**Kick-off: walking reception humanoid**

Our client hires out hosts for receptions, showrooms and trade fairs. It wants a full-size, female-faced humanoid robot that walks up to guests, speaks with them and hands things over. Its own technicians will run and repair the fleet on site. We build forty a year.

What it must do:
- Stand 1.5 to 1.9 m tall, so that it meets adults eye to eye, and weigh at most 80 kg, the rating of the service stands.
- Walk at 0.7 m/s or more on level indoor floors, and see both the guest and the floor ahead.
- Carry 1 kg in each hand, and reach at least 650 mm from shoulder to fingertip.
- Show at least 15 separate facial movements, eyes, lids and mouth among them.
- Run for 3 hours on one charge at an average of 240 W. The supply is 48 V nominal and never exceeds 60 V DC.
- Have one stop button on its back. All drives must be dead within 2 s of a press, and releasing the button must not restart anything.

What it must fit:
- The stands lift by two M8 eye bolts to DIN 580, 176 mm apart. The robot hangs there when it is off.
- The chargers end in a two-pin 16 mm aviation plug and give 5 A.

Service: the battery and the limb fuses must be reachable with hex keys and without taking off any other cover. The face's surface wears, so it must be replaceable on site.

Environment: indoors, dry, 10 to 30 °C, with people within arm's reach.

Cost: at most €70,000 a robot in parts and labour, with tooling spread over the first year's forty.

We have our own machining, sheet-metal, welding and assembly shops. Regular suppliers cover castings, forgings, extrusions, plastic and rubber moulding, additive manufacture, composites, gears, springs, coating and electronics.

**Design reasoning**

**1. Load cases**

I budget 69 kg: about 14 kg a leg and 41 kg for trunk, arms and head. The hard case is one leg on the floor, which carries 69 × 9.81 = 677 N. The legs stand 250 mm apart, and each hip's roll and yaw axes lie 108 mm from the middle. With the trunk level, tipping about the standing hip is 9.81 × (41 × 0.108 + 14 × 0.233) = 75 N m.

For 0.7 m/s I take steps of 0.35 m, each 0.5 s. A knee that bends 60° and straightens in that time peaks near 380°/s.

**2. A hip that shares the side load**

With a plain fore-and-aft roll axis, one drive would hold all 75 N m. I slant roll and yaw by 45°, one down and back, the other down and forward. Each then takes 75 × 0.707 = 53 N m, so two equal 98 mm drums of 60 N m are enough. The price is that roll and yaw always work together.

**3. The knee's motor stays at the hip**

A drive at the knee would put a 138 mm drum in a joint that should be about 100 mm deep, and its mass would swing with the leg. I set it beside the hip pitch drum instead, with a crank and a long link down to the shank.

Crank and lever are 46 mm and stay 22.5° from dead centre at both ends of the 135° range. At 220 N m the link takes 220 / (0.046 × sin 22.5°) = 12.5 kN. It is 9 mm thick and bowed forward to clear the hip cable. Where it is about 17 mm wide, its middle lies 7 mm off the line of force, which gives about 280 MPa. I make it of 42CrMo4, which yields at about 750 MPa when quenched and tempered; fatigue, above all in the link's eyes, has yet to be worked out.

**4. Ankle and foot**

One drive per axis would need 112 N m for pitch alone: 677 N at the toe, 165 mm ahead. Two 56 N m drives in the shank, each with a crank and rod to the heel, add up for pitch and work against each other for roll, so they can't give both peaks at once. The foot hangs on a cross with two axes. It is 262 mm long and 99 mm wide.

**5. One joint module, five sizes**

Twenty-two modules share one pattern: turned housing, frameless motor, reducer, crossed roller bearing, driver board and hollow shaft. Four motor sizes cover them.

A strain wave gear of 100 to 1 would ask 9,500 rpm of a leg motor at 570°/s. A cycloidal stage of 29 to 1 asks 2,755 rpm, so the legs get cycloids. The arms move at 170°/s and take strain wave gears.

| Axis | Needs, N m | Rated / peak |
|---|---|---|
| Hip roll, yaw | 53 each | 60 / 130 |
| Hip pitch | 54 (55 kg, 100 mm ahead) | 75 / 220 |
| Knee | 60 (one leg, bent 30°) | 75 / 220 |
| Ankle pitch | 112 at the toe | 38 / 112 |
| Ankle roll | 33 at the foot's edge | 15 / 44 |
| Shoulder pitch, roll | about 21 | 24 / 54 |
| Arm twist, elbow | about 7.1 | 7.8 / 28 |
| Forearm twist | about 1 | 7.8 / 28 |
| Wrist | 1.6 | 3 / 5 |
| Neck pitch | about 2 | 2.2 / 8 |
| Neck yaw | under 1, inertia only | 2.2 / 8 |
| Finger | 0.15 | 0.75 / 1.1 |
| Thumb bend | 0.8 | 1.2 / 1.7 |

The elbow's figure is 1 kg at 0.38 m, the 0.54 kg hand at 0.37 m and about 1 kg of forearm at 0.14 m. The hip pitch output bearing stands a tilt of 1,160 N m against the 75 N m above. The knee's equal bears more, the link's 12.5 kN at 21.5 mm: 12.5 + 2 × 269 / 85 = 18.8 of 27.7 kN. The rotor bearings in leg and hip carry up to 1.1 of 2.5 kN, those in the ankle 0.6 of 1.0.

**6. Arms, hands and neck**

Fingertips reach 736 mm from the shoulder. Two linear actuators work the wrist: 2 × 130 N × 20 mm = 5.2 N m at mid travel. Hands are bought, because six small drives in a palm are a development of their own. The neck has two bus servos, and a ball bearing takes the head's weight off the lower one.

**7. A trunk of plates**

A welded frame would distort and need machining afterwards. I bolt together laser-cut 6061 plates: 8 mm sides, 6 mm decks, 3 mm panels. The side plates carry the shoulder modules. Two steel bars with M8 threads, 176 mm apart, hand the hanging weight straight to them.

**8. A face pulled by cords**

The skin is soft silicone, 2.8 mm thick, held by twelve pairs of magnets. Sixteen cords pull it, and five more servos work the eyes, lids and jaw. Sixteen servos in one row would be 222 mm wide, more than the head, so they stand in two decks of eight. Each spool draws 5.2 mm of cord in 52°.

**9. Armour without moulds**

There are more than fifty cover shapes. At an assumed €5,000 a mould, that is over €6,000 a robot in the first year. Covers are therefore sintered from PA12, smoothed and painted.

**10. Energy, cables and stopping**

A 960 Wh pack gives 960 / 240 = 4 h. A chopper burns what the motors return above 58 V. Each limb has one chain of 48 V and CAN. It runs through the hollow shafts of the hip and arm modules, and passes the knee in a free loop. Grips or ties hold it on both sides of these joints.

The stop button tells the motion computer at once, so that the robot can crouch, and cuts all drives 1.5 s later. A latch keeps them off until the computer resets it. A level depth camera and a wide-angle camera watch the guests. A third camera looks 35° down at the floor.

**Making**
- Brackets, thigh frames, shanks and foot plates: milled 7075-T6, anodised. Castings would need patterns, and their seats would still be machined.
- Knee crank, knee link and ankle cross: milled 42CrMo4.
- Housings, bearing covers and caps: turned 6061-T6, with windows milled where needed.
- Cage: laser-cut plate, drilled and tapped in a jig.
- Covers and skull: sintered PA12. Eyes, lids and teeth: printed resin.
- Face skin: moulded silicone. Soles: laser-cut rubber.
- Bought: motors, reducers, bearings, hands, servos, battery, computers and cameras.

**Assembly**
1. Build and test the modules.
2. Fit the hip modules and brackets to the pelvis.
3. Build each lower leg on the bench, then bolt it to the inner thigh frame.
4. Add the cage with its shoulder modules, then the arms, neck, electronics and harnesses.
5. Fit the trunk covers and the remaining limb covers.
6. Fit the head, then the skin; draw the cords taut and clamp them; fit the helmet.
7. Put in the battery, and close its door and the fuse hatch.

**Check**
- Height: met, about 1.69 m, within 1.5 to 1.9.
- Mass: 69 of 80 kg by budget, without the brakes and the reserve; to be weighed. What these add must be taken through the load cases again, as hip roll and yaw have only 7 N m to spare and ankle pitch has little at the toe.
- Walking: the knee gives 570°/s against 380; gait to be tested.
- Seeing guest and floor: cameras provided; coverage to be tested.
- Speech: a 5 W loudspeaker and four microphones provided; to be tried in a fair's noise.
- 1 kg a hand: within ratings on estimated arm masses; to be tested. The 2 kg also bring hip roll and yaw to 55 of 60 N m and the toe to 115, which only the heel's 66 mm against the cranks' 60 covers: 112 × 66 / 60 = 123 before friction.
- Reach: met, 736 mm against 650.
- Facial movements: 21 are driven; how clearly each shows in the skin is to be tested.
- 3 h at 240 W: met by capacity, 4 h new and 3 h when worn to three quarters; the real average, with the current that holds the brakes open, is to be tested.
- 60 V limit: chopper set to 58 V; to be tested under hard braking.
- Stop: 1.5 s of the 2 s, and no restart on release, by design; to be tested.
- Guests within reach: not shown. A straight arm's fingertips can move at 0.736 m × 170°/s = 2.2 m/s; limits of speed and force, and guards against trapped fingers, must be worked out.
- 10 to 30 °C: the drives' heat under the covers is still to be calculated.
- Stand: met, M8 threads 2 × 88 = 176 mm apart; a DIN 580 eye bolt M8 takes 140 kg upright.
- Charger: met, a two-pin 16 mm socket for 7 A against 5.
- Battery: met, four M3 screws in the door and four M4 in the pack.
- Limb fuses: met for the four on the power board, behind two M3 screws. Missed for the ankles' 10 A fuse on each knee drive's board and for those in the forearm converters, which lie under other covers. These must give way to electronic cut-outs that reset when the limbs' supply is switched off and on, so that no fuse is left to reach there; boards and converters will cost more.
- Face replacement: possible by design, with the helmet off, sixteen cords unclamped and then knotted to the new skin; to be tested on site.
- Cost: not costed, so €70,000 isn't shown; parts, labour and tooling must be priced before release. Printed covers, the plate cage, the shared module pattern and bought hands serve it.

Weak spots, of which I accept only the dust:
- The hips have only about a tenth of continuous margin on one leg, and so have the shoulders and elbows with 1 kg held out level and the neck at full nod. If the weighed parts use that up, these drives must grow.
- No joint has a brake, so the robot goes limp without power and could fall on a guest. Each of the twelve leg drives needs a spring-applied brake to hold the crouch, and the power board a reserve to reach it if the battery fails; both must be sized, given room (the upper ankle drive already ends close under the shin cover) and tested from mid-step, and will add mass.
- With the head fully turned, the controller must shorten the nod from 27° to 19°, or the chin touches the collar.
- Joints are open to dust, though the modules' bearings and reducers are sealed.
- The red stop button sits on a red cover and still needs a yellow ground: the back housing must be painted yellow round it.

The model below doesn't have these changes yet. All of them hold up its release.

design.py (build123d, millimetres) builds the pieces and their assembly, and ends with product, the parts list, where each made piece names the folder of its shop programs. Its other words: bodies: what moves as one, the first standing still; joins: how the copies of a body hold; joints: a tree, each at 0 in the pose drawn; loops: pins that close a linkage; couples: gears, screws, belts and cables; followers: pushed along until they touch; cables: drawn only; order: each copy with the way it comes from, and how far; show: about six seconds of the product at work; pushed: stays until it is moved on; limbs: a latch, tab or flap that bends as part of its piece; yearly: how many are made in a year; spec: the ratings, loads, sizes and flows of such a product; drives: what moves each axis; tools: tool points with their payload; balances: it walks, flies, swims or balances; harnesses: wires and cables with their ends, holds and runs, cut to length; tolerances: datums, sizes and fits that matter, by piece. Part 1 of 6:

FILE: design.py
"""Full-size biped humanoid with a silicone face. It faces -y, and its left side is +x."""

import math
from bisect import bisect
from collections import defaultdict
from dataclasses import dataclass, replace
from functools import cache, partial
from itertools import accumulate, zip_longest

from build123d import *


# ---------------------------------------------------------------- skeleton
LEG_X = 125  # centre of each leg
HIP_Z, KNEE_Z, ANKLE_Z = 790, 430, 62
HIP_X, HIP_SLANT = 108, 45  # plane and slant of the hip's roll and yaw axes
YAW_FACE, ROLL_CROSS, ROLL_FACE = 116, 144, 72  # yaw output and roll axis from the hip's centre; roll output from the yaw axis
SHOULDER = (208, 36, 1330)
ARM_SPREAD = 9.5  # the arms hang so many degrees outward
ARM_SEAM, ELBOW, FOREARM_SEAM, WRIST = 125, 258, 390, 532  # down the arm from the shoulder
NECK_Y, NOD_Z = 24, 1478
WALL, SEAM, POST_FLOOR = 2.5, 0.6, 3  # of the covers
BOND, CREASE = 0.1, 0.8  # glue line under trim; depth of seams and creases in a cover
FAR = 400

ADD, CUT, KEEP = Mode.ADD, Mode.SUBTRACT, Mode.INTERSECT
OPEN, TOP, ENDS = (False, False), (False, True), (True, True)  # which ends of a shell are shut
BOTH = (1, -1)
VIEWS = {"X": Plane.YZ, "Y": Plane.XZ, "Z": Plane.XY}  # sketches in (y, z), (x, z) and (x, y)
AXES = {"X": Vector(1, 0, 0), "Y": Vector(0, 1, 0), "Z": Vector(0, 0, 1)}
X, Y, Z = AXES.values()
HOME = Location()


# ---------------------------------------------------------------- sketches and features
def sin(angle):
    return math.sin(math.radians(angle))


def cos(angle):
    return math.cos(math.radians(angle))


def polar(radius, angle, centre=(0, 0)):
    return centre[0] + radius * cos(angle), centre[1] + radius * sin(angle)


def bolt_circle(d, count, start=0, centre=(0, 0)):
    return [polar(d / 2, start + 360 * k / count, centre) for k in range(count)]


def outline(points, r=0):
    """A polygon of (u, v) or (u, v, radius), with its corners rounded by r where they name no radius."""
    corners, runs = [Vector(p[0], p[1]) for p in points], []
    for k, p in enumerate(corners):
        radius = points[k][2] if len(points[k]) > 2 else r
        back, on = corners[k - 1] - p, corners[(k + 1) % len(corners)] - p
        a, b = back.normalized(), on.normalized()
        half = math.acos(max(-1, min(1, a.dot(b)))) / 2
        if not radius or half > 1.56:
            runs.append((p,))
            continue
        reach = min(radius / math.tan(half), 0.499 * back.length, 0.499 * on.length)
        radius = reach * math.tan(half)
        runs.append((p + a * reach, p + (a + b).normalized() * (radius / math.sin(half) - radius), p + b * reach))
    edges = []
    for run, following in zip(runs, runs[1:] + runs[:1]):
        if len(run) == 3:
            edges.append(Edge.make_three_point_arc(*run))
        edges.append(Edge.make_line(run[-1], following[0]))
    face = Face(Wire(edges))
    return face if face.normal_at().Z > 0 else -face


def both_sides(half):
    """The points of a symmetric outline from those with u >= 0."""
    return [*half, *((-p[0], *p[1:]) for p in reversed(half) if p[0])]


def flipped(points):
    return [(-p[0], *p[1:]) for p in points]


def rect(u0, u1, v0, v1, r=0):
    return outline([(u0, v0), (u1, v0), (u1, v1), (u0, v1)], r)


def disc(d, at=(0, 0)):
    return Face(Wire.make_circle(d / 2, Plane((*at, 0))))


def belt(*circles):
    """The outline of a belt round circles (u, v, radius), taken counter-clockwise; it runs on the inside of one with a negative radius."""
    ways = []
    for a, b in zip(circles, circles[1:] + circles[:1]):
        span = math.hypot(b[0] - a[0], b[1] - a[1])
        ways.append(math.degrees(math.atan2(b[1] - a[1], b[0] - a[0]) - math.acos((a[2] - b[2]) / span)))
    edges = []
    for k, (u, v, radius) in enumerate(circles):
        come, go, after = ways[k - 1], ways[k], circles[(k + 1) % len(circles)]
        sweep = (go - come) % 360 - (360 if radius < 0 else 0)
        edges.append(Edge.make_three_point_arc(*(polar(radius, come + sweep * t, (u, v)) for t in (0, 0.5, 1))))
        edges.append(Edge.make_line(polar(radius, go, (u, v)), polar(after[2], go, after)))
    return Face(Wire(edges))


def slot(a, b, d):
    return belt((*a, d / 2), (*b, d / 2))


def prism(axis, sketch, lo=-FAR, hi=FAR):
    """The sketch drawn out along that axis from lo to hi."""
    return Solid.extrude((VIEWS[axis] * sketch).translate(AXES[axis] * lo), AXES[axis] * (hi - lo))


def pad(axis, sketches, lo=-FAR, hi=FAR, mode=ADD):
    """Extrudes one sketch, or a list of them, in the part that is being built."""
    sketches = sketches if isinstance(sketches, list) else [sketches]
    extrude([(VIEWS[axis] * s).translate(AXES[axis] * lo) for s in sketches], hi - lo, dir=AXES[axis], mode=mode)


def pocket(axis, sketches, lo=-FAR, hi=FAR):
    pad(axis, sketches, lo, hi, CUT)


def trim(axis, sketch, lo=-FAR, hi=FAR):
    """Keeps what lies within the sketch."""
    pad(axis, sketch, lo, hi, KEEP)


def holes(axis, d, points, lo=-FAR, hi=FAR):
    pocket(axis, [disc(d, p) for p in points], lo, hi)


def peg(at, way, d, length):
    return Solid.make_cylinder(d / 2, length, Plane(at, z_dir=way))


def spun(profile, r=0):
    """The solid of a profile (radius, z) about z."""
    return Solid.revolve(Plane.XZ * outline(profile, r), 360, Axis.Z)


def turn(profile, r=0, mode=ADD):
    revolve(Plane.XZ * outline(profile, r), Axis.Z, mode=mode)


def ring(bore, d, z0, z1):
    return [(bore / 2, z0), (d / 2, z0), (d / 2, z1), (bore / 2, z1)]


def facets(points, mode=ADD):
    ConvexPolyhedron(points, align=Align.NONE, mode=mode)


def hull(points):
    return ConvexPolyhedron(points, align=Align.NONE, mode=Mode.PRIVATE).solid()


def frame(origin, z_dir, x_dir):
    return Plane(origin, x_dir=x_dir, z_dir=z_dir).location


def other_hand(part):
    return part.mirror(Plane.YZ)


def eased(table, x):
    """The row of a table (x, ...) at x, on curves through its rows that never overshoot them."""
    k = min(max(bisect([row[0] for row in table], x) - 1, 0), len(table) - 2)
    rates = [[(v - u) / (b[0] - a[0]) for u, v in zip(a, b)] for a, b in zip(table, table[1:])]
    slopes = [rates[0], *([2 * p * q / (p + q) if p * q > 0 else 0 for p, q in zip(a, b)] for a, b in zip(rates, rates[1:])), rates[-1]]
    h = table[k + 1][0] - table[k][0]
    t = min(max((x - table[k][0]) / h, 0), 1)
    return [(1 + 2 * t) * (1 - t) ** 2 * a + t * (1 - t) ** 2 * h * p + t * t * (3 - 2 * t) * b + t * t * (t - 1) * h * q
            for a, b, p, q in zip(table[k], table[k + 1], slopes[k], slopes[k + 1])]


def section(z, x0, x1, y0, y1, front, back):
    """A level outline from x0 to x1 and y0 to y1; front and back say how full it is: 2 an ellipse, 6 nearly square."""
    points = []
    for k in range(24):
        angle = 93 + 15 * k
        n = front if sin(angle) < 0 else back
        radius = (abs(cos(angle)) ** n + abs(sin(angle)) ** n) ** (-1 / n)
        points.append(((x0 + x1 + (x1 - x0) * radius * cos(angle)) / 2, (y0 + y1 + (y1 - y0) * radius * sin(angle)) / 2, z))
    return Wire([Edge.make_spline(points, periodic=True, parameters=list(range(25)))])


@cache
def body(rows, inset=0, shut=OPEN):
    """A smooth solid through rows (z, x0, x1, y0, y1, front, back), less the inset all round. An inset body runs past the ends that aren't shut."""
    steps = [math.hypot(b[0] - a[0], max(abs(v - u) for u, v in zip(a[1:5], b[1:5]))) for a, b in zip(rows, rows[1:])]
    table = [(s, *row) for s, row in zip([0, *accumulate(steps)], rows)]
    count, wires = min(max(round(sum(steps) / 14), 12), 26), []
    for k in range(count):
        s = sum(steps) * k / (count - 1)
        row, before, after = (eased(table, s + d)[1:] for d in (0, -2, 2))
        slopes = [(after[i] - before[i]) / (after[0] - before[0]) * way for i, way in ((1, -1), (2, 1), (3, -1), (4, 1))]
        lean = sum(slopes) / 4
        rise = inset * lean / math.hypot(1, lean)
        sides = [row[i + 1] + way * (inset * math.hypot(1, m) - m * rise) for i, (m, way) in enumerate(zip(slopes, (1, -1, 1, -1)))]
        if k in (0, count - 1) and inset:
            way, closed = (1, shut[0]) if k == 0 else (-1, shut[1])
            rise = way * (inset if closed else -abs(inset) / 5)
            sides = [row[i + 1] + side * (inset * math.hypot(1, m) - m * rise) for i, (m, side) in enumerate(zip(slopes, (1, -1, 1, -1)))]
        wires.append(section(row[0] + rise, *sides, *row[5:]))
    return Solid.make_loft(wires)


def skin(rows, outer=0.0, inner=WALL, shut=OPEN):
    """Adds the layer of a body that lies between two insets."""
    add(body(rows, outer, shut), clean=False)
    add(body(rows, inner, shut), mode=CUT, clean=False)


def posts(form, axis, sides, points, face):
    """Hollow posts from a cover to the faces of its frame, for M3 screws that go in from outside. They end at the form, which lies in the cover's wall."""
    spots = [upright(axis, p, side * face, side) for side in sides for p in points]
    add([s for spot in spots for s in (spot * peg((0, 0, 0), Z, 9.6, 120)).intersect(form).solids()], clean=False)
    add([spot * spun([(0, -1), (1.7, -1), (1.7, POST_FLOOR), (3.1, POST_FLOOR), (3.1, 130), (0, 130)]) for spot in spots], mode=CUT, clean=False)


def engrave(axis, sketches, floor, lo=-FAR, hi=FAR):
    """Seams and creases: cuts the sketches down to that solid."""
    add([s for sketch in sketches for s in prism(axis, sketch, lo, hi).cut(floor).solids()], mode=CUT, clean=False)


def within(rows, inset, *solids, shut=OPEN):
    """What lies of each solid inside a body."""
    return [s for solid in solids for s in solid.intersect(body(rows, inset, shut)).solids()]


# ---------------------------------------------------------------- joint modules
# The output face lies on z = 0 and the module hangs below it: ring nut and seal, output bearing, reducer, wall with the rotor's bearing, motor, driver board, cap.
CLEAR = {2: 2.4, 2.5: 2.9, 3: 3.4, 4: 4.5, 5: 5.5, 6: 6.6}  # clearance holes
BORED = {2: 4.4, 2.5: 5, 3: 6, 4: 8, 5: 9.5, 6: 11}  # counterbores for cap screws
PITCH = {2: 0.4, 2.5: 0.45, 3: 0.5, 4: 0.7, 5: 0.8, 6: 1, 8: 1.25}
FRONT, LIP = -1.5, -4  # front face, and the front of the output bearing
NIP, REGISTER = 0.2, 1.5  # the cover stands so far off the housing, so that its screws clamp the bearing's outer ring; depth of the pilots in the housing
NUT_TOP, NUT_PITCH = -0.4, 1  # the ring nut that clamps its inner ring
PARTITION, BOSS_WALL, BOARD_T = 5, 3, 1.6  # the wall that holds the rotor's back bearing, its boss round a wider one, and the board
CAP_RIM, CAP_H, CAP_WALL, PILOT_H = 2.5, 9, 1.5, 1.5
GLUED, SLIP, LEAD_IN = 0.04, 0.1, 0.5  # play of a bonded or located seat, and of a loose pilot; chamfer of pilots and reamed holes
TIGHT, SNUG = 0.03, 0.01  # interference of a press fit, and of a bearing on its journal
RING_PIN, SET_SCREW = 2.5, 3  # dowels that stand out so far key the reducer's ring to the housing; a set screw keys a wave generator to the shaft, and two flats an eccentric; all are bonded too
DOWEL_H, CASE_DOWEL_H = 3.5, 3  # of the dowel that clocks each output, and of the two that hand the housing's torque through the cover to a bracket at its front
ROTOR_STOP, LINER_T = 0.8, 0.5  # the flange that the magnets stop on; wall of the PTFE liner in a cable tube
BOARD_PLAY = 0.5  # under the cap
MAGNET_SEAT, MAGNET_GAP = 1.5, 1.5  # the flange centres the motor's encoder ring over that length; both encoder rings stand so far from the board
OUTPUT_MAGNET_T = {17: 4, 9: 2}  # thickness of the output's encoder ring, by the cable tube that it sits on
VH_PITCH, VH_WINDOW = 3.96, 13


@dataclass(frozen=True)
class Motor:
    """A frameless motor, and what goes with it: cable tube, driver board and cap."""
    name: str
    d: float  # of the housing
    stator: float
    gap: float  # the stator's bore
    bore: float  # the rotor's
    stack: float
    coil: float  # height of the end windings
    pin: float  # diameter of the phase pins
    tube: float  # outside of the cable tube
    boss: float  # of the cap
    way: float  # the cap's hole for the cable grip
    screws: tuple  # circle, count and first angle of the M3 screws at the back
    plugs: tuple  # radius and half angle at which the two bus sockets stand, their JST series and pins, and their windows if these are round
    torque: float
    grams: tuple  # stator, rotor

    board = property(lambda m: m.stator + 1.6)
    encoder = property(lambda m: (m.bore + 2 * ROTOR_STOP, m.gap - 2, m.coil - MAGNET_GAP))  # the ring on the rotor: inside, outside, thickness
    back_holes = property(lambda m: bolt_circle(*m.screws))
    sockets = property(lambda m: [polar(m.plugs[0], 90 + way * m.plugs[1]) for way in (1, -1)])
    phases = property(lambda m: [polar((m.stator + m.gap) / 4 - 1, 270 + k * 400 * m.pin / m.stator) for k in (-1, 0, 1)])
    windows = property(lambda m: [Pos(*p) * Rot(0, 0, way * m.plugs[1]) * rect(-m.plugs[3] * VH_PITCH / 2 - 1.2, m.plugs[3] * VH_PITCH / 2 + 1.2, -VH_WINDOW / 2, VH_WINDOW / 2, 2.5) for p, way in zip(m.sockets, BOTH)])


@dataclass(frozen=True)
class Cycloid:
    """One stage: two discs, half a turn apart on their eccentrics, roll in a fixed ring of pins. Each has one lobe less than there are pins, and that number is the ratio."""
    pins: int
    circle: float
    pin: float
    throw: float
    dowels: tuple  # in the ring's end: size, circle, count; each stands midway between two pins, with a wall of 1.4 or more to both


@dataclass(frozen=True)
class Module:
    name: str
    motor: Motor
    race: tuple  # the crossed roller bearing: bore, outside, width
    nut: tuple  # outside of the ring nut, and of the seal that runs on it
    gear: tuple  # outside, length
    reducer: object  # a Cycloid, or the size of a strain wave gear of 100 to 1
    bearings: tuple  # of the rotor, at the front and at the back: name, bore, outside, width
    nose: float  # pilot on the front face
    front: tuple  # screw, circle, count, first angle
    output: tuple  # screw, circle, count, first angle
    pilot: float  # recess in the output
    dowel: float  # in the output, on +y between two screws
    rating: tuple  # N m rated, N m peak, degrees a second
    grams: tuple  # the reducer's ring, output and input

    wave = property(lambda m: not isinstance(m.reducer, Cycloid))
    ratio = property(lambda m: 100 if m.wave else m.reducer.pins - 1)
    hub = property(lambda m: m.race[0])
    rollers = property(lambda m: LIP - m.race[2])  # back of the output bearing
    face = property(lambda m: m.rollers + (0 if m.wave else REGISTER))  # front of the housing
    gears = property(lambda m: m.rollers - 1)
    wall = property(lambda m: m.gears - m.gear[1] - 0.5)  # front of the partition
    nest = property(lambda m: m.gears - (0 if m.wave else 1.5))  # back of the rotor's front bearing
    boss = property(lambda m: m.wall - 1 - m.bearings[1][3])  # and of its back one
    stack = property(lambda m: m.wall - PARTITION - 0.7 - m.motor.coil)  # front of the stator's stack
    board = property(lambda m: m.stack - m.motor.stack - m.motor.coil - 1)  # the board's face toward the motor
    back = property(lambda m: m.board - BOARD_T)  # and its other face
    end = property(lambda m: m.back - REGISTER)  # of the housing
    rim = property(lambda m: m.end - CAP_RIM)  # the face that a bracket takes at the back
    ring_top = property(lambda m: m.gears - m.gear[1] + 6 if m.wave else m.rollers)
    mesh = property(lambda m: m.reducer * 2.54 if m.wave else m.reducer.circle)  # where the ring's teeth or pins lie
    ring_pin = property(lambda m: 3 if m.wave else m.reducer.dowels[0])
    ring_pins = property(lambda m: bolt_circle(m.gear[0] - 5, 4, 45) if m.wave else bolt_circle(*m.reducer.dowels[1:], 180 / m.reducer.pins))
    input_top = property(lambda m: m.gears - (m.gear[1] - 12 if m.wave else 2))  # end of the input's hub
    seat = property(lambda m: m.bearings[1][1] + (SNUG if m.wave else -0.5))  # of the input on the shaft
    flats = property(lambda m: m.bearings[0][1] + 0.6)  # across those of an eccentric's seat
    set_screw = property(lambda m: Rot(0, 0, 180 / m.front[2]) * frame((m.seat / 2 + SET_SCREW, 0, m.input_top - 3), X, Z))
    case_dowel = property(lambda m: {4: (4, 24), 3: (3, 20)}[m.front[0]])  # diameter, length
    case_hole = property(lambda m: m.case_dowel[0] + GLUED)  # reamed, in housing, cover and bracket
    case_holes = property(lambda m: bolt_circle(m.front[1], 2, 0 if m.front[3] else 90))
    front_holes = property(lambda m: bolt_circle(*m.front[1:]))
    output_holes = property(lambda m: bolt_circle(*m.output[1:]))


MOTOR_125 = Motor("125", 138, 125, 104, 94, 10, 3, 2.4, 17, 104, 14, (132, 4, 0), (39, 30, "VH", 8), 3, (450, 150))
MOTOR_85 = Motor("85", 98, 85, 63, 51, 20, 4.5, 1.8, 17, 85, 14, (92, 4, 45), (26, 90, "VH", 8), 2.1, (440, 175))
MOTOR_60 = Motor("60", 72, 60, 43, 33, 10, 4, 1.2, 9, 60, 8, (67, 6, 0), (19, 44, "PHD", 8, 17), 0.5, (125, 50))
MOTOR_50 = Motor("50", 62, 50, 35, 26, 8, 4, 1.2, 9, 50, 8, (57, 4, 45), (15, 50, "PHD", 8, 14), 0.25, (70, 32))
# Rated torque: the motor's, times the ratio, times 0.88 for a cycloidal stage. The output bearings of leg and hip bear 27.7 and 20.9 kN at rest, or a tilt of 1160 and 670 N m.
# The rotor's bearings carry the eccentric. At the peak torque each takes up to 1.1 kN in leg and hip, of 2.5 kN that the smaller bears at rest, and 0.6 of 1.0 kN in the ankle.
LEG_BEARINGS, ANKLE_BEARINGS, ARM_BEARINGS = (("6804", 20, 32, 7), ("6805", 25, 37, 7)), (("6801", 12, 21, 5), ("6802", 15, 24, 5)), (("6701", 12, 18, 4),) * 2
LEG = Module("Leg", MOTOR_125, (70, 100, 13), (78, 88), (100, 12), Cycloid(30, 88, 4.5, 1.1, (3, 94, 6)), LEG_BEARINGS, 118, (4, 128, 8, 22.5), (6, 56, 8, 22.5), 40, 5, (75, 220, 570), (210, 660, 28))
HIP = Module("Hip", MOTOR_85, (50, 80, 13), (57, 67), (80, 15), Cycloid(36, 69, 3, 0.65, (2.5, 75, 6)), LEG_BEARINGS, 76, (4, 90, 8, 22.5), (6, 38, 6, 0), 26, 5, (60, 130, 460), (175, 380, 36))
ANKLE = Module("Ankle", replace(MOTOR_60, plugs=(17.5, 52, "VH", 4)), (40, 56, 8), (46, 52), (56, 14), Cycloid(44, 46, 2, 0.4, (2, 52, 4)), ANKLE_BEARINGS, 56, (3, 66, 6, 0), (4, 29, 6, 0), 20, 4, (19, 56, 290), (100, 147, 18))
UPPER = Module("Shoulder", MOTOR_60, (40, 56, 8), (46, 52), (60, 22), 17, ARM_BEARINGS, 56, (3, 66, 6, 0), (4, 29, 6, 0), 20, 4, (24, 54, 170), (70, 110, 40))
ARM = Module("Arm", MOTOR_50, (30, 46, 8), (36, 42), (50, 20), 14, ARM_BEARINGS, 46, (3, 56, 6, 0), (3, 21, 6, 0), 14, 3, (7.8, 28, 170), (45, 60, 25))
HOUSING_SEAM = (MOTOR_50.d - 1, MOTOR_50.d + 1, -42, -41)  # the groove round the elbow's drum
STUB, STUB_END, STUB_WALL = 20, 25.5, 5  # journal for the thigh strut on the hip pitch module's cap, and the wall that it stands on
STRUT_BEARING, STUB_PROUD = (32, 7), 0.8  # bearing 6804 on that journal, which stands so far out of it
TIE_ANGLES, NOTCH = [angle for angle in range(0, 360, 15) if angle % 90], 6.5  # long screws go through the leg module from the front; their heads lie in notches of its cover
TIE_HOLES = [polar(LEG.motor.screws[0] / 2, angle) for angle in TIE_ANGLES]
CABLE_GRIP, SPOUT = (1.5, 4), 36  # flange and neck; a spout sets the shoulder pitch module's grip so far off its cap


def tap_depth(d):
    """Depth of a blind tapped hole: two diameters of thread, and room for the tap's lead."""
    return 2 * d + 2


def winding_room(m):
    """Round the boss of a wide bearing: its two diameters, its top and its floor."""
    return m.bearings[1][2] + 2 * BOSS_WALL, m.motor.stator - 2.4, m.boss, m.wall - PARTITION


def make_housing(m):
    motor, (_, _, outside, width) = m.motor, m.bearings[1]
    r, seat, lip, bore = motor.d / 2, (outside + GLUED) / 2, outside / 2 - 1.2, (m.gear[0] + GLUED) / 2
    with BuildPart() as housing:
        turn([(bore + 0.4, m.face), (r - 0.5, m.face), (r, m.face - 0.5), (r, m.end + 0.5), (r - 0.5, m.end), (motor.board / 2 + 0.4, m.end), (motor.board / 2 + 0.1, m.end + 0.3), (motor.board / 2 + 0.1, m.board),
              (motor.stator / 2 + 0.3, m.board), (motor.stator / 2 + GLUED / 2, m.board + 0.6), (motor.stator / 2 + GLUED / 2, m.stack), (motor.stator / 2 - 1.2, m.stack), (motor.stator / 2 - 1.2, m.boss),
              (seat + 0.3, m.boss), (seat, m.boss + 0.3), (seat, m.boss + width), (lip, m.boss + width), (lip, m.wall), (bore, m.wall), (bore, m.face - 0.4)])
        holes("Z", m.front[0], m.front_holes, m.face - tap_depth(m.front[0]), 0)
        holes("Z", 3, motor.back_holes, m.end, m.end + tap_depth(3))
        holes("Z", m.ring_pin + SLIP, m.ring_pins, m.wall - RING_PIN - 0.5, m.wall)
        holes("Z", m.case_hole, m.case_holes, FRONT + CASE_DOWEL_H - m.case_dowel[1] - 1, 0)
        lead_in("Z", m.case_hole, m.case_holes, m.face, 1)
        if m.wave:
            add(m.set_screw * peg((0, 0, 0), Z, 2.2, r), mode=CUT)  # for the set screw's key; the spacer shuts it afterwards
        else:
            turn(ring(*winding_room(m)), mode=CUT)
        if m is LEG:
            holes("Z", CLEAR[3], TIE_HOLES)
        if m is ARM:
            turn(ring(*HOUSING_SEAM), mode=CUT)
    return housing.part


def cover_notches():
    return [slot(p, polar(LEG.motor.d / 2 + NOTCH, angle), NOTCH) for p, angle in zip(TIE_HOLES, TIE_ANGLES)]


def make_bearing_cover(m):
    """Its lip presses the bearing's outer ring on the reducer's ring, or on the spacer."""
    r, seat, seal, low, spigot = m.motor.d / 2, (m.race[1] + GLUED) / 2, m.nut[1] / 2, m.face + NIP, (m.gear[0] - GLUED) / 2
    foot = low - REGISTER if m.wave else low
    pilot = [(spigot, low), (spigot, foot + 0.3), (spigot - 0.3, foot)] if m.wave else []
    with BuildPart() as cover:
        turn([(seal + 0.3, -0.5), (m.nose / 2 - 0.3, -0.5), (m.nose / 2, -0.8), (m.nose / 2, FRONT), (r - 0.4, FRONT), (r, FRONT - 0.4), (r, low + 0.5), (r - 0.5, low), *pilot,
              (seat + 0.3, foot), (seat, foot + 0.3), (seat, LIP), (seal, LIP), (seal, -0.8)])
        if m is LEG:
            countersunk("Z", m.front[0], m.front_holes, FRONT, 1)
            pocket("Z", cover_notches())
        else:
            holes("Z", CLEAR[m.front[0]], m.front_holes)
        holes("Z", m.case_hole, m.case_holes)
        lead_in("Z", m.case_hole, m.case_holes, FRONT, 1)
    return cover.part


def make_ring_nut(m):
    """It clamps the bearing's inner ring on the hub's shoulder, and is turned by a pin spanner."""
    r = m.nut[0] / 2
    with BuildPart() as nut:
        turn([(m.hub / 2, LIP), (r - 0.3, LIP), (r, LIP + 0.3), (r, NUT_TOP - 0.3), (r - 0.3, NUT_TOP), (m.hub / 2, NUT_TOP)])
        holes("Z", 1.5, bolt_circle((m.hub + m.nut[0]) / 2, 4, 45), NUT_TOP - 2, 0)
    return nut.part


def make_bearing_spacer(m):
    """Between a strain wave gear's circular spline and the bearing's outer ring."""
    r, neck, bore = (m.gear[0] - SLIP) / 2, m.race[1] / 2 - 0.2, sum(m.race[:2]) / 4 + 1
    with BuildPart() as spacer:
        turn([(bore, m.rollers), (neck, m.rollers), (neck, m.rollers - REGISTER - 0.3), (r - 0.3, m.rollers - REGISTER - 0.3), (r, m.rollers - REGISTER - 0.6), (r, m.ring_top + 0.3), (r - 0.3, m.ring_top),
              (r - 2, m.ring_top), (r - 2, m.rollers - 4), (bore, m.rollers - 4)])
    return spacer.part


def make_cap(motor, stub=False):
    """Its spigot centres it in the housing, just clear of the board, which is bonded to the housing and gives its heat to that. The board's face lies on z = 0."""
    r, boss, bore, spigot = motor.d / 2, motor.boss / 2, motor.way / 2, (motor.board + 0.2 - GLUED) / 2
    ceiling, seat, rim = CAP_WALL - CAP_H, -REGISTER, -REGISTER - CAP_RIM
    top, end = (ceiling - STUB_WALL, -STUB_END) if stub else (-CAP_H, -CAP_H)
    shoulder = end + STUB_PROUD + STRUT_BEARING[1]
    journal = [(STUB / 2 + 3.5, top), (STUB / 2 + 1.5, top - 2), (STUB / 2 + 1.5, shoulder), ((STUB + SNUG) / 2, shoulder), ((STUB + SNUG) / 2, end + 0.4), (STUB / 2 - 0.4, end)] if stub else []
    inside = boss - (4 if stub else CAP_WALL)
    relief = [(inside, -2), (motor.stator / 2 - 1.5, -2), (motor.stator / 2 - 1.5, -BOARD_PLAY)] if motor.boss < motor.stator else [(inside, -BOARD_PLAY)]
    with BuildPart() as cap:
        turn([(r, seat), (r, rim + 0.8), (r - 0.8, rim), (boss, rim), (boss, top + 0.8), (boss - 0.8, top), *journal, (bore + 0.4, end), (bore, end + 0.4), (bore, ceiling), (inside, ceiling), *relief,
              (spigot - 0.3, -BOARD_PLAY), (spigot, -BOARD_PLAY - 0.3), (spigot, seat)])
        holes("Z", CLEAR[3], motor.back_holes + (TIE_HOLES if stub else []))
        if motor.plugs[2] == "VH":
            pocket("Z", motor.windows)
        else:
            holes("Z", motor.plugs[4], motor.sockets)
    return cap.part


def make_cable_grip(hole, bore):
    """Its flange seats on z = 0."""
    (flange, neck), r = CABLE_GRIP, (hole - GLUED) / 2
    with BuildPart() as grip:
        turn([(bore / 2 + 1, flange), (r + 1.5, flange, 0.8), (r + 1.5, 0), (r, 0), (r, 0.5 - neck), (r - 0.5, -neck), (bore / 2 + 1, -neck), (bore / 2, 1 - neck), (bore / 2, flange - 1)])
    return grip.part


def make_cable_spout(hole):
    """Its flange is bonded to a cap on z = 0, and a grip sits in its far end. The wires twist over its length too."""
    r = hole / 2
    with BuildPart() as spout:
        turn([(r - 1, -CAP_WALL), (r - SLIP, -CAP_WALL), (r - SLIP, 0), (r + 5, 0), (r + 5, 2), (r + 2, 5), (r + 2, SPOUT), (r, SPOUT), (r, 4), (r - 1, 1)])
    return spout.part


def make_rotor_shaft(m):
    """The magnets go on from the front, against a flange that centres the encoder ring."""
    motor, ((_, small, _, width), (_, large, _, _)) = m.motor, m.bearings
    front, seat, back, drum, bore = (small + SNUG) / 2, m.seat / 2, (large + SNUG) / 2, (motor.bore - GLUED) / 2, motor.tube / 2 + 0.5
    tip, web, stop, shoulder = m.nest + width, m.boss - 1, m.stack - motor.stack - 1, back + 1
    steps = [] if m.wave else [(front, m.input_top), (seat - 0.3, m.input_top), (seat, m.input_top - 0.3), (seat, m.wall - 0.3), (back, m.wall - 0.8)]
    with BuildPart() as rotor:
        turn([(bore, tip), (front - 0.3, tip), (front, tip - 0.3), *steps, (back, m.boss), (shoulder, m.boss), (shoulder, web), (drum - 0.4, web), (drum, web - 0.4), (drum, stop), (drum + ROTOR_STOP, stop),
              (drum + ROTOR_STOP, stop - MAGNET_SEAT), (motor.bore / 2 - 1.5, stop - MAGNET_SEAT), (motor.bore / 2 - 1.5, web - 3), (bore, web - 3)])
        if not m.wave:
            pocket("Z", [rect(*sorted((s * m.flats / 2, s * large)), -large, large) for s in BOTH], m.wall, 0)
    return rotor.part


def make_cable_tube(m):
    """It shields the wires from the rotor, and carries the output's angle back to the board."""
    r = m.motor.tube / 2
    with BuildPart() as tube:
        turn([(r - 1, -2.3), (r - 0.7, -2), (r - 0.3, -2), (r, -2.3), (r, m.back + 0.3), (r - 0.3, m.back), (r - 0.7, m.back), (r - 1, m.back + 0.3)])
    return tube.part


def make_stator(motor):
    """The stack's front lies on z = 0; three phase pins reach into the board."""
    r, bore, end = motor.stator / 2, motor.gap / 2, -motor.stack - motor.coil
    with BuildPart() as stator:
        turn([(bore, 0), (bore + 1, 0), (bore + 2, motor.coil), (r - 3, motor.coil), (r - 2, 0), (r, 0), (r, -motor.stack), (r - 2, -motor.stack), (r - 3, end), (bore + 2, end), (bore + 1, -motor.stack), (bore, -motor.stack)])
        pad("Z", [disc(motor.pin, p) for p in motor.phases], end - 1 - BOARD_T, end + 1)
    return stator.part


def make_ring(bore, d, width):
    """A plain ring on z = 0: rotors, bearing rings, seals and encoder magnets."""
    with BuildPart() as part:
        turn(ring(bore, d, 0, width))
    return part.part


def make_gear_ring(m):
    with BuildPart() as gear:
        turn(ring(m.mesh + 0.4, m.gear[0], m.wall, m.ring_top))
        holes("Z", sum(m.race[:2]) / 2 + 2, [(0, 0)], m.gears + 0.3, 0)  # it bears on the output bearing's outer ring alone
        pad("Z", [disc(m.ring_pin, p) for p in m.ring_pins], m.wall - RING_PIN, m.wall)
    return gear.part


def make_gear_output(m):
    """The flexspline, or the two discs on their drive pins, with the hub that runs in the output bearing."""
    _, _, outside, width = m.bearings[0]
    hub, end, nest, r, top, floor = m.hub / 2, m.gears - m.gear[1], (outside + GLUED) / 2, m.mesh / 2, m.gears, m.nest + width
    cup = [(r, end), (r - 0.6, end), (r - 0.6, top - 1), (nest, top - 1)] if m.wave else [(r, end), (nest + 0.2, end), (nest + 0.2, m.nest), (nest, m.nest)]
    pin, tube = (m.dowel - SNUG) / 2, (m.motor.tube + GLUED) / 2
    with BuildPart() as output:
        turn([(m.pilot / 2 + 0.3, 0), (hub - 0.4, 0), (hub, -0.4), (hub, m.rollers), (m.nut[0] / 2 - 0.5, m.rollers), (m.nut[0] / 2 - 0.5, top + 0.3), (r, top + 0.3), *cup, (nest, floor),
              (nest - 1.2, floor), (nest - 1.2, floor + 0.5), (tube, floor + 0.5), (tube, -2), (m.pilot / 2, -2), (m.pilot / 2, -0.3)])
        holes("Z", m.output[0], m.output_holes, -output_depth(m), 0)
        add(Pos(0, m.output[1] / 2) * spun([(0, 0), (pin, 0), (pin, DOWEL_H - 0.6), (pin - 0.4, DOWEL_H), (0, DOWEL_H)]))
    return output.part


def output_depth(m):
    return min(2 * m.output[0] + 1.5, 11)


def make_gear_input(m):
    """The wave generator, or the double eccentric, with its hub."""
    end, bore = m.gears - m.gear[1], m.seat + GLUED
    with BuildPart() as gear:
        pad("Z", disc(m.bearings[0][2] - 0.2), end, m.input_top)
        if m.wave:
            pad("Z", disc(m.mesh - 1.6), end, end + 6)
            add(m.set_screw * peg((0, 0, 1), -Z, SET_SCREW, SET_SCREW + 2), mode=CUT)
            holes("Z", bore, [(0, 0)])
        else:
            pocket("Z", (disc(bore) & rect(-(m.flats + SLIP) / 2, (m.flats + SLIP) / 2, -bore, bore)).face())
    return gear.part


def make_driver_board(motor):
    with BuildPart() as board:
        pad("Z", disc(motor.board), 0, BOARD_T)
        holes("Z", motor.tube + 1, [(0, 0)])
        holes("Z", motor.pin + 0.2, motor.phases)
    return board.part


# ---------------------------------------------------------------- screws and pins
CAP_HEADS = {2: (3.8, 1.5), 2.5: (4.5, 2), 3: (5.5, 2.5), 4: (7, 3), 5: (8.5, 4), 6: (10, 5)}  # ISO 4762: head, key
BUTTON_HEADS = {3: (5.7, 1.65, 2), 4: (7.6, 2.2, 2.5)}  # ISO 7380: head, height, key
SUNK_HEADS = {3: (6.72, 1.86, 2), 4: (8.96, 2.48, 2.5), 5: (11.2, 3.1, 3), 6: (13.44, 3.72, 4)}  # ISO 10642: head, height, key
TAPPING_HEADS = {2.2: (4, 1.6), 2.9: (5.6, 2.4)}  # ISO 7049: head, height
PIN_GROOVE, CUP_FLOOR = (4.2, 1), 0.5  # width and depth; closed end of a drawn needle bearing
BUSH_WALL, BUSH_FLANGE, F7 = 1, 8, 0.025  # ISO 3547; the flange is so much wider than the bore, and the pins that run in the bushes so much under size


def make_screw(kind, d, length):
    """The face that bears on the work lies on z = 0; a countersunk screw has its top there."""
    if kind == "ISO4762":
        (head, key), top = CAP_HEADS[d], d
        crown = [(head / 2, 0), (head / 2, top)]
    elif kind == "ISO7380":
        head, top, key = BUTTON_HEADS[d]
        crown = [(head / 2, 0), (head / 2, top / 4), (key * 0.7, top)]
    elif kind == "ISO10642":
        (head, sunk, key), top = SUNK_HEADS[d], 0
        crown = [(head / 2, 0)]
    else:
        (head, top), key = TAPPING_HEADS[d], d / 2
        crown = [(head / 2, 0), (head / 2, top / 2), (head / 3, top)]
    with BuildPart() as screw:
        turn([(0, -length), (d / 2, -length), (d / 2, -sunk if kind == "ISO10642" else 0), *crown, (0, top)])
        pocket("Z", outline(bolt_circle(key / cos(30), 6)), top - d * 0.4, top)
    return screw.part


def make_set_screw(d, length):
    r, tip = d / 2, 0.115 * d
    with BuildPart() as screw:
        turn([(0, 0), (r, 0), (r, tip - length), (r - tip, -length), (0, -length)])
        pocket("Z", outline(bolt_circle(r / cos(30), 6)), -0.4 * length, 0)
    return screw.part


def make_bush(bore, length):
    """A wrapped bush, which brings its own oversize to an H7 seat. Its flange seats on z = 0, and its body lies below."""
    inside, r, end = (bore + TIGHT) / 2, (bore + TIGHT) / 2 + BUSH_WALL, BUSH_WALL - length
    with BuildPart() as bush:
        turn([(inside + 0.3, end), (r - 0.3, end), (r, end + 0.6), (r, 0), ((bore + BUSH_FLANGE) / 2, 0), ((bore + BUSH_FLANGE) / 2, BUSH_WALL), (inside + 0.6, BUSH_WALL), (inside, BUSH_WALL - 0.6), (inside, end + 0.3)])
    return bush.part


def make_pin(d, length, groove=None):
    """groove: how far along it a set screw's point goes in."""
    with BuildPart() as pin:
        turn([(0, 0), (d / 2 - 0.3, 0), (d / 2, 0.6), (d / 2, length - 0.6), (d / 2 - 0.3, length), (0, length)])
        if groove:
            turn(ring(d - 2 * PIN_GROOVE[1], d + 1, groove - PIN_GROOVE[0] / 2, groove + PIN_GROOVE[0] / 2), mode=CUT)
    return pin.part


def make_needle_cup(bore, d, width):
    """It is open at z = 0."""
    with BuildPart() as cup:
        turn([(bore / 2, 0), (d / 2, 0), (d / 2, width, 0.4), (0, width), (0, width - CUP_FLOOR), (bore / 2, width - CUP_FLOOR)])
    return cup.part


def counterbored(axis, d, points, seat, way, end=None):
    """Holes for cap screws whose heads bear at the seat, and lie on that side of it."""
    holes(axis, CLEAR[d], points, *sorted((-way * FAR if end is None else end, way * FAR)))
    holes(axis, BORED[d], points, *sorted((seat, way * FAR)))


def countersunk(axis, d, points, top, way):
    head, sunk, _ = SUNK_HEADS[d]
    holes(axis, CLEAR[d], points)
    cones = [Solid.make_cone(head / 2, d / 2, sunk, Plane(VIEWS[axis].from_local_coords(p) + AXES[axis] * top, z_dir=AXES[axis] * -way)) for p in points]
    add(cones, mode=CUT)


def upright(axis, point, level, way):
    """A place at that point of a sketch, with its z along the axis or against it."""
    return Plane(VIEWS[axis].from_local_coords(point) + AXES[axis] * level, z_dir=AXES[axis] * way).location


def lead_in(axis, d, points, top, way):
    """Chamfers the mouths of holes that open on that side of a level."""
    add([upright(axis, p, top, way) * spun([(0, 0), (d / 2 + LEAD_IN, 0), (d / 2, -LEAD_IN), (0, -LEAD_IN)]) for p in points], mode=CUT)


def output_seat(m, place):
    """What locates a piece on a module's output, whose frame is that place: a pilot, and a reamed hole for the dowel."""
    r, hole = (m.pilot - GLUED) / 2, m.dowel / 2
    add(place * spun([(0, 0), (r, 0), (r, LEAD_IN - PILOT_H), (r - LEAD_IN, -PILOT_H), (0, -PILOT_H)]))
    add(place * Pos(0, m.output[1] / 2) * spun([(0, 0), (hole + LEAD_IN, 0), (hole, LEAD_IN), (hole, DOWEL_H + 0.5), (0, DOWEL_H + 0.5)]), mode=CUT)


# ---------------------------------------------------------------- brackets between modules
@dataclass(frozen=True)
class Saddle:
    """On one module's output, it carries the next by its front face. Drawn in that module's frame, with the first along +y."""
    carried: Module
    parent: Module
    reach: float  # from the carried module's axis to the parent's output
    cross: float  # z of the parent's axis
    plate: float
    half: float  # half the neck's width
    boss: tuple  # diameter and length of the round end
    grip: float  # metal under the heads of the screws in the parent's output
    way: tuple  # bore for the cable, and the floor of its channel along the saddle
    sleeve: float = 0  # a wall round the carried module, which tapers from the neck's depth to the plate's far side

    top = property(lambda s: FRONT + s.plate)
    neck = property(lambda s: s.reach - s.boss[1])
    low = property(lambda s: s.cross - s.boss[0] / 2 - 1)
    channel = property(lambda s: s.parent.output[1] / 4)  # half its width
    bolts = property(lambda s: [(x, s.cross + z) for x, z in s.parent.output_holes])


SHOULDER_FACE, ROLL_OUTPUT = 152, -35  # x of the shoulder's pitch output; y of its roll output in the arm's frame
TWIST_FACE, ELBOW_OUTPUT, WRIST_FACE = 182, -25, 392  # outputs of the arm twist, the elbow and the forearm twist
UPPER_ARM_POSTS, SHOULDER_POSTS = [(-7, -196), (7, -196)], [(-22, -66), (22, -66)]  # screws of the covers, from behind
ROLL_SADDLE = Saddle(HIP, HIP, ROLL_FACE, YAW_FACE - ROLL_CROSS, 8, 33, (60, 8), 10, (14, 62), 4.5)
YOKE = Saddle(UPPER, UPPER, SHOULDER[0] - SHOULDER_FACE, ROLL_OUTPUT, 6, 20, (39, 2), 8, (7, 46))
ELBOW_SADDLE = Saddle(ARM, ARM, ELBOW - TWIST_FACE, ELBOW_OUTPUT, 6, 22, (32, 2), 29, (7, 46))


def make_saddle(s):
    m, r = s.carried, s.carried.motor.d / 2 + 2
    with BuildPart() as bracket:
        pad("Z", belt((0, 0, r), (s.half - 4, s.neck - 4, 4), (4 - s.half, s.neck - 4, 4)), FRONT, s.top)
        if s.sleeve:
            pad("Z", belt((0, 0, (m.motor.d + 1) / 2 + s.sleeve), (s.half + 1, s.neck - 2, 2), (-s.half - 1, s.neck - 2, 2)), s.low, s.top)
            trim("X", outline([(-2 * r, s.top), (-2 * r, FRONT - 4), (-0.7 * r, FRONT - 4, 30), (0.7 * r, s.low, 30), (s.neck, s.low), (s.neck, s.top)]))
            for way in BOTH:
                pocket("X", rect(45, 57, s.low + 10, FRONT - 8, 4.5), *sorted((way * s.half, way * FAR)))
        else:
            pad("Z", rect(-s.half, s.half, r * 0.6, s.neck), s.low, FRONT)
        holes("Z", m.motor.d + 1, [(0, 0)], -FAR, FRONT)
        if s is YOKE:  # the neck passes through the shoulder cover's notch; the plate stays within the cover
            pocket("Z", rect(-60, 60, 0, 60).cut(disc(2 * r + 7)), s.cross + 22, s.top)
        if s is ELBOW_SADDLE:  # the neck draws in toward the upper arm's cover
            pocket("X", outline([(s.reach, s.top + 5), (s.reach - 24, s.top + 5), (s.reach - 24, s.top - 4, 4), (s.reach, s.top - 4)]))
            pocket("Y", (rect(-s.half - 1, s.half + 1, s.low - 1, s.cross) - rect(-s.half, s.half, s.low, s.top, 7)).face(), 0, s.neck)
            for way in (1, -1):
                holes("X", 3, [(ELBOW + z, ELBOW_OUTPUT - x) for x, z in UPPER_ARM_POSTS], *sorted((way * s.half, way * (s.half - 7))))
        pad("Y", disc(s.boss[0], (0, s.cross)), s.neck, s.reach)
        output_seat(s.parent, frame((0, s.reach, s.cross), -Y, X))
        holes("Z", m.nose + SLIP, [(0, 0)], FRONT, s.top)
        holes("Z", CLEAR[m.front[0]], m.front_holes, FRONT, s.top)
        holes("Z", BORED[m.front[0]], m.front_holes, s.top - m.front[0] - 0.2, s.top)
        holes("Z", m.case_hole, m.case_holes, FRONT, s.top)
        holes("Y", CLEAR[s.parent.output[0]], s.bolts, 0, FAR)
        holes("Y", BORED[s.parent.output[0]], s.bolts, 0, s.reach - s.grip)
        holes("Y", s.way[0], [(0, s.cross)], 0, FAR)
        pocket("Z", rect(-s.channel, s.channel, 0, s.way[1], 3.5), s.low - 5, s.cross)
    return bracket.part


@dataclass(frozen=True)
class Angle:
    """On one module's output, it carries the next by its back. Drawn in the first one's frame, with the next along -y."""
    parent: Module
    offset: float  # z of the carried module's axis
    drop: float  # from the parent's axis to the carried module's rim
    knee: float  # where the leg leaves the plane of the eye
    cover: float  # how far down its cover is screwed on
    eye: tuple  # z of the eye's two faces
    half: float  # half the leg's width
    heel: float  # and its half width at the ring, between the heads of the screws
    web: float  # its thickness
    collar: float  # and that of the ring

    grip = property(lambda a: a.eye[1] - a.parent.output[0] - 0.2)
    ring = property(lambda a: a.collar - a.drop)  # y of the ring's top
    leg = property(lambda a: a.offset + ARM.motor.d / 2 + 1)  # z of the leg's outside at its foot
    cover_screws = property(lambda a: [(-7.5, -a.cover), (7.5, -a.cover)])
    inner = property(lambda a: a.leg - a.web)


UPPER_ANGLE = Angle(UPPER, ROLL_OUTPUT, TWIST_FACE + ARM.rim, 42, 84, (5.5, 14), 16, 12, 10, 12)
FORE_ANGLE = Angle(ARM, ELBOW_OUTPUT, WRIST_FACE - ELBOW + ARM.rim, 38.5, 57, (5.5, 11.5), 13, 13, 6, 9.5)
EYE_CHANNEL = 9  # z of the floor of the cable's channel


def make_angle(a):
    m, (back, front), inner = a.parent, a.eye, a.inner
    foot = min(a.knee + 26, a.cover - 10)
    with BuildPart() as bracket:
        pad("X", outline([(40, back), (40, front), (-a.knee - 2, front, 6), (-foot - 2, a.leg, 6), (-a.drop, a.leg), (-a.drop, -FAR / 4), (a.ring, -FAR / 4), (a.ring, inner, 4), (-foot, inner, 6), (-a.knee, back, 6)]), -40, 40)
        trim("Z", outline(both_sides([(40, -a.drop), (40, a.ring), (a.heel, a.ring, 6), (a.heel, a.ring + 13, 20), (a.half, a.ring + 27, 20), (a.half, 0)])))
        pad("Z", disc(m.hub + 2), 0, front)
        output_seat(m, HOME)
        add(prism("Y", rect(-60, 60, -150, 40), -a.drop - 1, a.ring + 7).cut(prism("Y", belt((0, a.offset, ARM.motor.d / 2 + 0.5), (a.half - 3, a.leg - 2.5, 3), (3 - a.half, a.leg - 2.5, 3)))), mode=CUT)
        holes("Y", ARM.motor.boss + SLIP, [(0, a.offset)], -FAR, a.ring + 4)
        holes("Y", CLEAR[3], [(x, a.offset + z) for x, z in ARM.motor.back_holes], -FAR, a.ring + 7)
        holes("Z", CLEAR[m.output[0]], m.output_holes, -2, FAR)
        holes("Z", BORED[m.output[0]], m.output_holes, a.grip, FAR)
        holes("Z", 7, [(0, 0), (0, -a.knee - 10)], a.offset)
        pocket("Z", slot((0, 0), (0, -a.knee - 10), 8), EYE_CHANNEL, FAR)
        holes("Z", 3, a.cover_screws)
    return bracket.part


# The yaw bracket is drawn in the yaw module's frame: z points to the hip's centre.
PITCH_OUTPUT = 11  # the outputs of the hip pitch and knee modules face each other, so far from the leg's centre
PITCH_RIM = LEG_X - HIP_X - PITCH_OUTPUT + LEG.rim
YAW_BASE, YAW_BOSS, YAW_PLATE, YAW_GRIP, YAW_WAY = (7.5, 22), 60, 10, 10, 26
YAW_HOLES = [polar(LEG.motor.screws[0] / 2, angle, (0, YAW_FACE)) for angle in range(180, 361, 15) if angle % 90 != 45]


def make_yaw_bracket():
    r, half, inside = LEG.motor.d / 2, YAW_BOSS / 2 + 2, PITCH_RIM - YAW_PLATE
    base = belt((0, 0, half), (inside + 9, half - 9, 9), (inside + 9, 9 - half, 9))
    with BuildPart() as bracket:
        pad("Y", outline([(inside, YAW_BASE[0]), (40, YAW_BASE[0]), (40, YAW_BASE[1]), (2, YAW_BASE[1], 10.5), (-26, YAW_FACE - r - 1), (inside, YAW_FACE - r - 1)]), -40, 40)
        trim("Z", base)
        pad("X", outline(both_sides([(0, YAW_BASE[1] - 2), (half, YAW_BASE[1] - 2), (half, YAW_BASE[1] + 10, 10), (r + 2, YAW_FACE - 30, 50), (r + 2, YAW_FACE + 6, 4), (0, YAW_FACE + 6)])), inside, PITCH_RIM)
        pocket("Z", rect(inside - 1, PITCH_RIM, -half - 1, half + 1) - base, 0, YAW_BASE[1] + 5)  # its corners swing past the pelvis plate
        holes("X", LEG.motor.boss + SLIP, [(0, YAW_FACE)])
        pad("Z", disc(YAW_BOSS), 0, YAW_BASE[0])
        output_seat(HIP, HOME)
        counterbored("Z", HIP.output[0], HIP.output_holes, YAW_GRIP, 1)
        holes("Z", HIP.motor.way, [(0, 0)])
        holes("X", HIP.motor.way, [(0, YAW_WAY)], -FAR, 0)
        holes("X", 3, YAW_HOLES, -FAR, PITCH_RIM)
    return bracket.part


# ---------------------------------------------------------------- thigh, in the leg's frame
CRANK, CRANK_ANGLE = 46, 112.5  # knee crank and lever: a parallelogram, whose link takes 12.5 kN at the peak torque at either end of the range
HIP_AT, KNEE_AT = (0, HIP_Z), (0, KNEE_Z)
CRANK_PIN, LEVER_PIN = polar(CRANK, CRANK_ANGLE, HIP_AT), polar(CRANK, CRANK_ANGLE, KNEE_AT)
LINK_T, LINK_PIN, LINK_EYE, PIN_ROOT = 9, 15, 14, 0.4  # flanged bush 15 x 17 x 9; radius of the link's eyes, and at the root of the crank's pin
KNEE_HALF, KNEE_PIN, KNEE_BUSH = 17, 15, 12  # half the shank's head; flanged bush 15 x 17 x 12
KNEE_PIN_HALF, LINK_PIN_HALF, KEEPER = 30, 16, (4, 6, 11)  # the knee's pin is shut in by the thigh frames, the link's held by a set screw: size, length, x
KNEE_GAP, LEVER_GAP = KNEE_HALF + BUSH_WALL + 0.1, LINK_T / 2 + 0.7  # half the forks of the thigh and of the lever
THIGH_HALF, THIGH_WEB = 40, 4
THIGH_OUTLINE = ((0, HIP_Z, 69), (-62, 690, -22), (-24, 640, 22), (-14, 500, 22), (0, KNEE_Z, 24), (11, 540, 22), (55, 700, -22))
SPINE = (10, 34, 548, 712)  # where the two frames meet: y from, to; z from, to
SPINE_SCREWS, SPINE_DOWELS = [(22, z) for z in (562, 612, 654, 703)], [(22, 586), (22, 674)]
THIGH_POCKETS = [[(-38, 590), (4, 590), (4, 634), (-40, 634)], [(-34, 552), (4, 552), (4, 584), (-37, 584)]]
SPINE_POCKETS = [[(16, low + 8), (29, low), (29, high - 8), (16, high)] for low, high in ((570, 603), (618, 647))]  # between slanted ribs
INNER_TOP, WEB_POCKETS = 684, [(-27, -10.5, 688, 710), (-6.5, 10, 688, 710)]  # where the inner frame thins to a web, which is ribbed up to the hip pitch module
WEB_RIBS = [(-40, INNER_TOP - 2), (-40, INNER_TOP), (-31, INNER_TOP, 4.4), (-31, 714, 4), (14, 714, 4), (14, INNER_TOP, 4.4), (24, INNER_TOP), (24, INNER_TOP - 2)]
THIGH_WAY = (6, 524)  # for the cable to the shank
KNEE_POCKET = [(-31, 540), (25, 540), (16, 476), (-24, 476)]
STRUT_SCREWS, STRUT_GRIP = [(-30, 659), (-2, 659)], 12
STRUT_X = [LEG.back - PITCH_OUTPUT - STUB_END - 0.2 + t for t in (0, 8)]
THIGH_POSTS = [(-4, 644), (-2, 464)]  # screws of the thigh cover, on the outer side, and the lower on both
HIP_POSTS, KNEE_POSTS = [(29, 690)], [(17, 440)]

CAP_POST, CAP_FACE = (LEG.motor.screws[0] / 2, HIP_Z), PITCH_OUTPUT - LEG.rim  # the hip cover's upper screw is also the hindmost of the knee module's cap


def thigh_frame(way, top):
    """What the two thigh frames share, on that side of the link."""
    span = lambda a, b: sorted((way * a, way * b))
    pad("X", belt(*THIGH_OUTLINE), *span(LINK_T / 2 + 0.5, THIGH_HALF))
    pad("X", outline([(SPINE[0], SPINE[2]), (SPINE[1] - 1, SPINE[2]), (SPINE[1] - 1, SPINE[3]), (SPINE[0], SPINE[3])], 7), *span(0, 6))
    pocket("X", rect(-90, 90, top, 900), *span(PITCH_OUTPUT - (FRONT if way > 0 else 0), 60))
    pocket("X", rect(-90, 90, 380, SPINE[2] - 2), *span(0, KNEE_GAP))
    pocket("X", [outline(p, 6.5) for p in THIGH_POCKETS], *span(LINK_T / 2 + 0.5 + THIGH_WEB, 60))
    pocket("X", outline(KNEE_POCKET, 6.5), *span(KNEE_GAP + THIGH_WEB, 60))
    pocket("X", [outline(p, 4.5) for p in SPINE_POCKETS], *span(THIGH_HALF - 10, 60))
    holes("X", KNEE_PIN + 2 * BUSH_WALL, [KNEE_AT], *span(0, KNEE_PIN_HALF + 0.5))
    lead_in("X", KNEE_PIN + 2 * BUSH_WALL, [KNEE_AT], way * KNEE_GAP, -way)
    holes("X", 9, [KNEE_AT])  # for a drift
    holes("X", 6 + (SLIP / 2 if way > 0 else -TIGHT), SPINE_DOWELS, *span(0, 12))
    lead_in("X", 6 + (SLIP / 2 if way > 0 else -TIGHT), SPINE_DOWELS, 0, -way)
    holes("X", 3, THIGH_POSTS[1:] + KNEE_POSTS, *span(THIGH_HALF - tap_depth(3), 60))


def make_inner_thigh():
    with BuildPart() as frame_:
        thigh_frame(-1, INNER_TOP)
        pad("X", outline(WEB_RIBS), -22, -PITCH_OUTPUT)
        pocket("X", [rect(*p, 4.5) for p in WEB_POCKETS], -FAR, -PITCH_OUTPUT)
        output_seat(LEG, frame((-PITCH_OUTPUT, *HIP_AT), X, Y))
        countersunk("X", 6, [(y, HIP_Z + z) for y, z in LEG.output_holes], -LINK_T / 2 - 0.5, 1)
        holes("X", 14, [HIP_AT])
        holes("X", 6, SPINE_SCREWS, -tap_depth(6), 0)
        counterbored("X", 6, STRUT_SCREWS, STRUT_GRIP - THIGH_HALF, 1)
    return frame_.part


def make_outer_thigh():
    with BuildPart() as frame_:
        thigh_frame(1, 714)
        holes("X", LEG.nose + SLIP, [HIP_AT])
        counterbored("X", 4, [(y, HIP_Z + z) for y, z in LEG.front_holes], LINK_T / 2 + 4.7, -1)
        holes("X", LEG.case_hole, [(y, HIP_Z + z) for y, z in LEG.case_holes])
        counterbored("X", 6, SPINE_SCREWS, 10, 1)
        pocket("X", outline([(-34, 654), (4, 654), (4, 706), (-34, 706)], 6.5), LINK_T / 2 + 0.5 + THIGH_WEB, 60)
        holes("X", 10, [THIGH_WAY])
        holes("X", 3, THIGH_POSTS[:1] + HIP_POSTS, THIGH_HALF - tap_depth(3), 60)
    return frame_.part


def make_thigh_strut():
    """It braces the thigh against a bearing on the back of the hip pitch module. Its seat slides over that by hand, wet with retaining compound, which cures once the screws are tight."""
    x0, x1 = STRUT_X
    with BuildPart() as strut:
        pad("X", belt((0, HIP_Z, 21), (-38, 654, 8), (6, 654, 8)), x0, -THIGH_HALF)
        trim("Y", outline([(x0, 820), (x0, 708, 20), (-56, 664, 10), (-56, 640), (-THIGH_HALF, 640), (-THIGH_HALF, 672), (-49, 672, 4), (x1, 713, 20), (x1, 820)]))
        pocket("X", outline([(-12, 762), (11, 762), (5, 678), (-30, 678)], 5))
        holes("X", STRUT_BEARING[0] + GLUED, [HIP_AT], x0 + 1, 0)
        lead_in("X", STRUT_BEARING[0] + GLUED, [HIP_AT], x1, 1)
        holes("X", STRUT_BEARING[0] - 4, [HIP_AT])
        holes("X", 6, STRUT_SCREWS)
    return strut.part


def crank_pin():
    """Its profile (radius, z) from the root to the tip. It is hardened and ground."""
    r, root, tip = (LINK_PIN - F7) / 2, PITCH_OUTPUT - LINK_T / 2 - 0.2, PITCH_OUTPUT + LINK_T / 2
    return [*(polar(PIN_ROOT, angle, (r + PIN_ROOT, root + PIN_ROOT)) for angle in (270, 240, 210, 180)), (r, tip - 0.8), (r - 0.3, tip)]


def make_knee_crank():
    """In the knee module's frame, with its pin along +y."""
    pin = crank_pin()
    root, tip = pin[0][1], pin[-1][1]
    with BuildPart() as crank:
        pad("Z", belt((0, 0, LEG.hub / 2 + 3), (0, CRANK, 12)), 0, root)
        output_seat(LEG, Rot(0, 0, 180))
        countersunk("Z", 6, LEG.output_holes, root, 1)
        add(Pos(0, CRANK) * spun([(0, root), *pin, (0, tip)]))
        holes("Z", 16, [(0, 0)])
    return crank.part


def make_knee_link():
    """Its eyes lie on the y axis. It is bowed forward, clear of the cable at the hip and of the knee's hub."""
    span, r, seat = HIP_Z - KNEE_Z, LINK_EYE, LINK_PIN + 2 * BUSH_WALL
    eyes = [(0, 0), (0, span)]
    with BuildPart() as link:
        pad("Z", outline([(r, -r, r), (r, 13, 14), (2, 34, 30), (1, 90, 200), (1, span - 40, 30), (r, span - 14, 14), (r, span + r, r), (1 - r, span + r, r), (-19, span - 40, 60), (-19, 130, 200), (-r - 0.3, 40, 200), (-r, -r, r)]), 0, LINK_T)
        holes("Z", seat, eyes)
        holes("Z", LINK_PIN + BUSH_FLANGE + 0.4, eyes, LINK_T - BUSH_WALL, FAR)
        lead_in("Z", seat, eyes, LINK_T - BUSH_WALL, 1)
    return link.part


# ---------------------------------------------------------------- shank and foot, in the leg's frame
CALVES = [(6, 295), (6, 207)]  # the upper ankle module works on the inner side, the lower on the outer
SHANK_HALF, SHANK_FLOOR, SHANK_BACK = 31, 5, 14
ANKLE_OUTPUT = SHANK_HALF - SHANK_FLOOR - FRONT
ANKLE_CRANK, CRANK_FACES, CRANK_BOSS = 60, (6, 13), 10
HEEL = (CALVES[0][0] + ANKLE_CRANK, ANKLE_Z)
ROD_X, BALL_HALF, ROD_END = ANKLE_OUTPUT + CRANK_FACES[0] - 10, 10, 32
BALL_FOOT = 12  # under a screw's 9 kN it stays seated to 17 N m; the rod's peak force gives 9.3
CROSS, ANKLE_PIN, NEEDLES = (20, 15, 11), 10, (14, 10)  # half sizes of the cross; needle bearing BK1010, whose closed end shuts the pin in
FORK = CROSS[0] + 0.15
SHIN_POSTS, SHIN_SEAT = [(-32, 345), (-14, 345)], 24  # the shin cover's screws, on both sides
SHANK_WAY = (22, 251)  # for the cable between the two modules
ROD_RELIEF = [(47, 205), (37, 237, 16), (37, 262, 16), (47, 280), (70, 280), (70, 205)]  # across the shank's back: the rod ends swing in there when pitch and roll add up
FOOT_SCREWS = [(x, y) for x in (-9, 9) for y in (-4, 42)] + [(0, -34)]
CAP_SCREWS = [(-22, -78), (22, -78), (0, -108)]
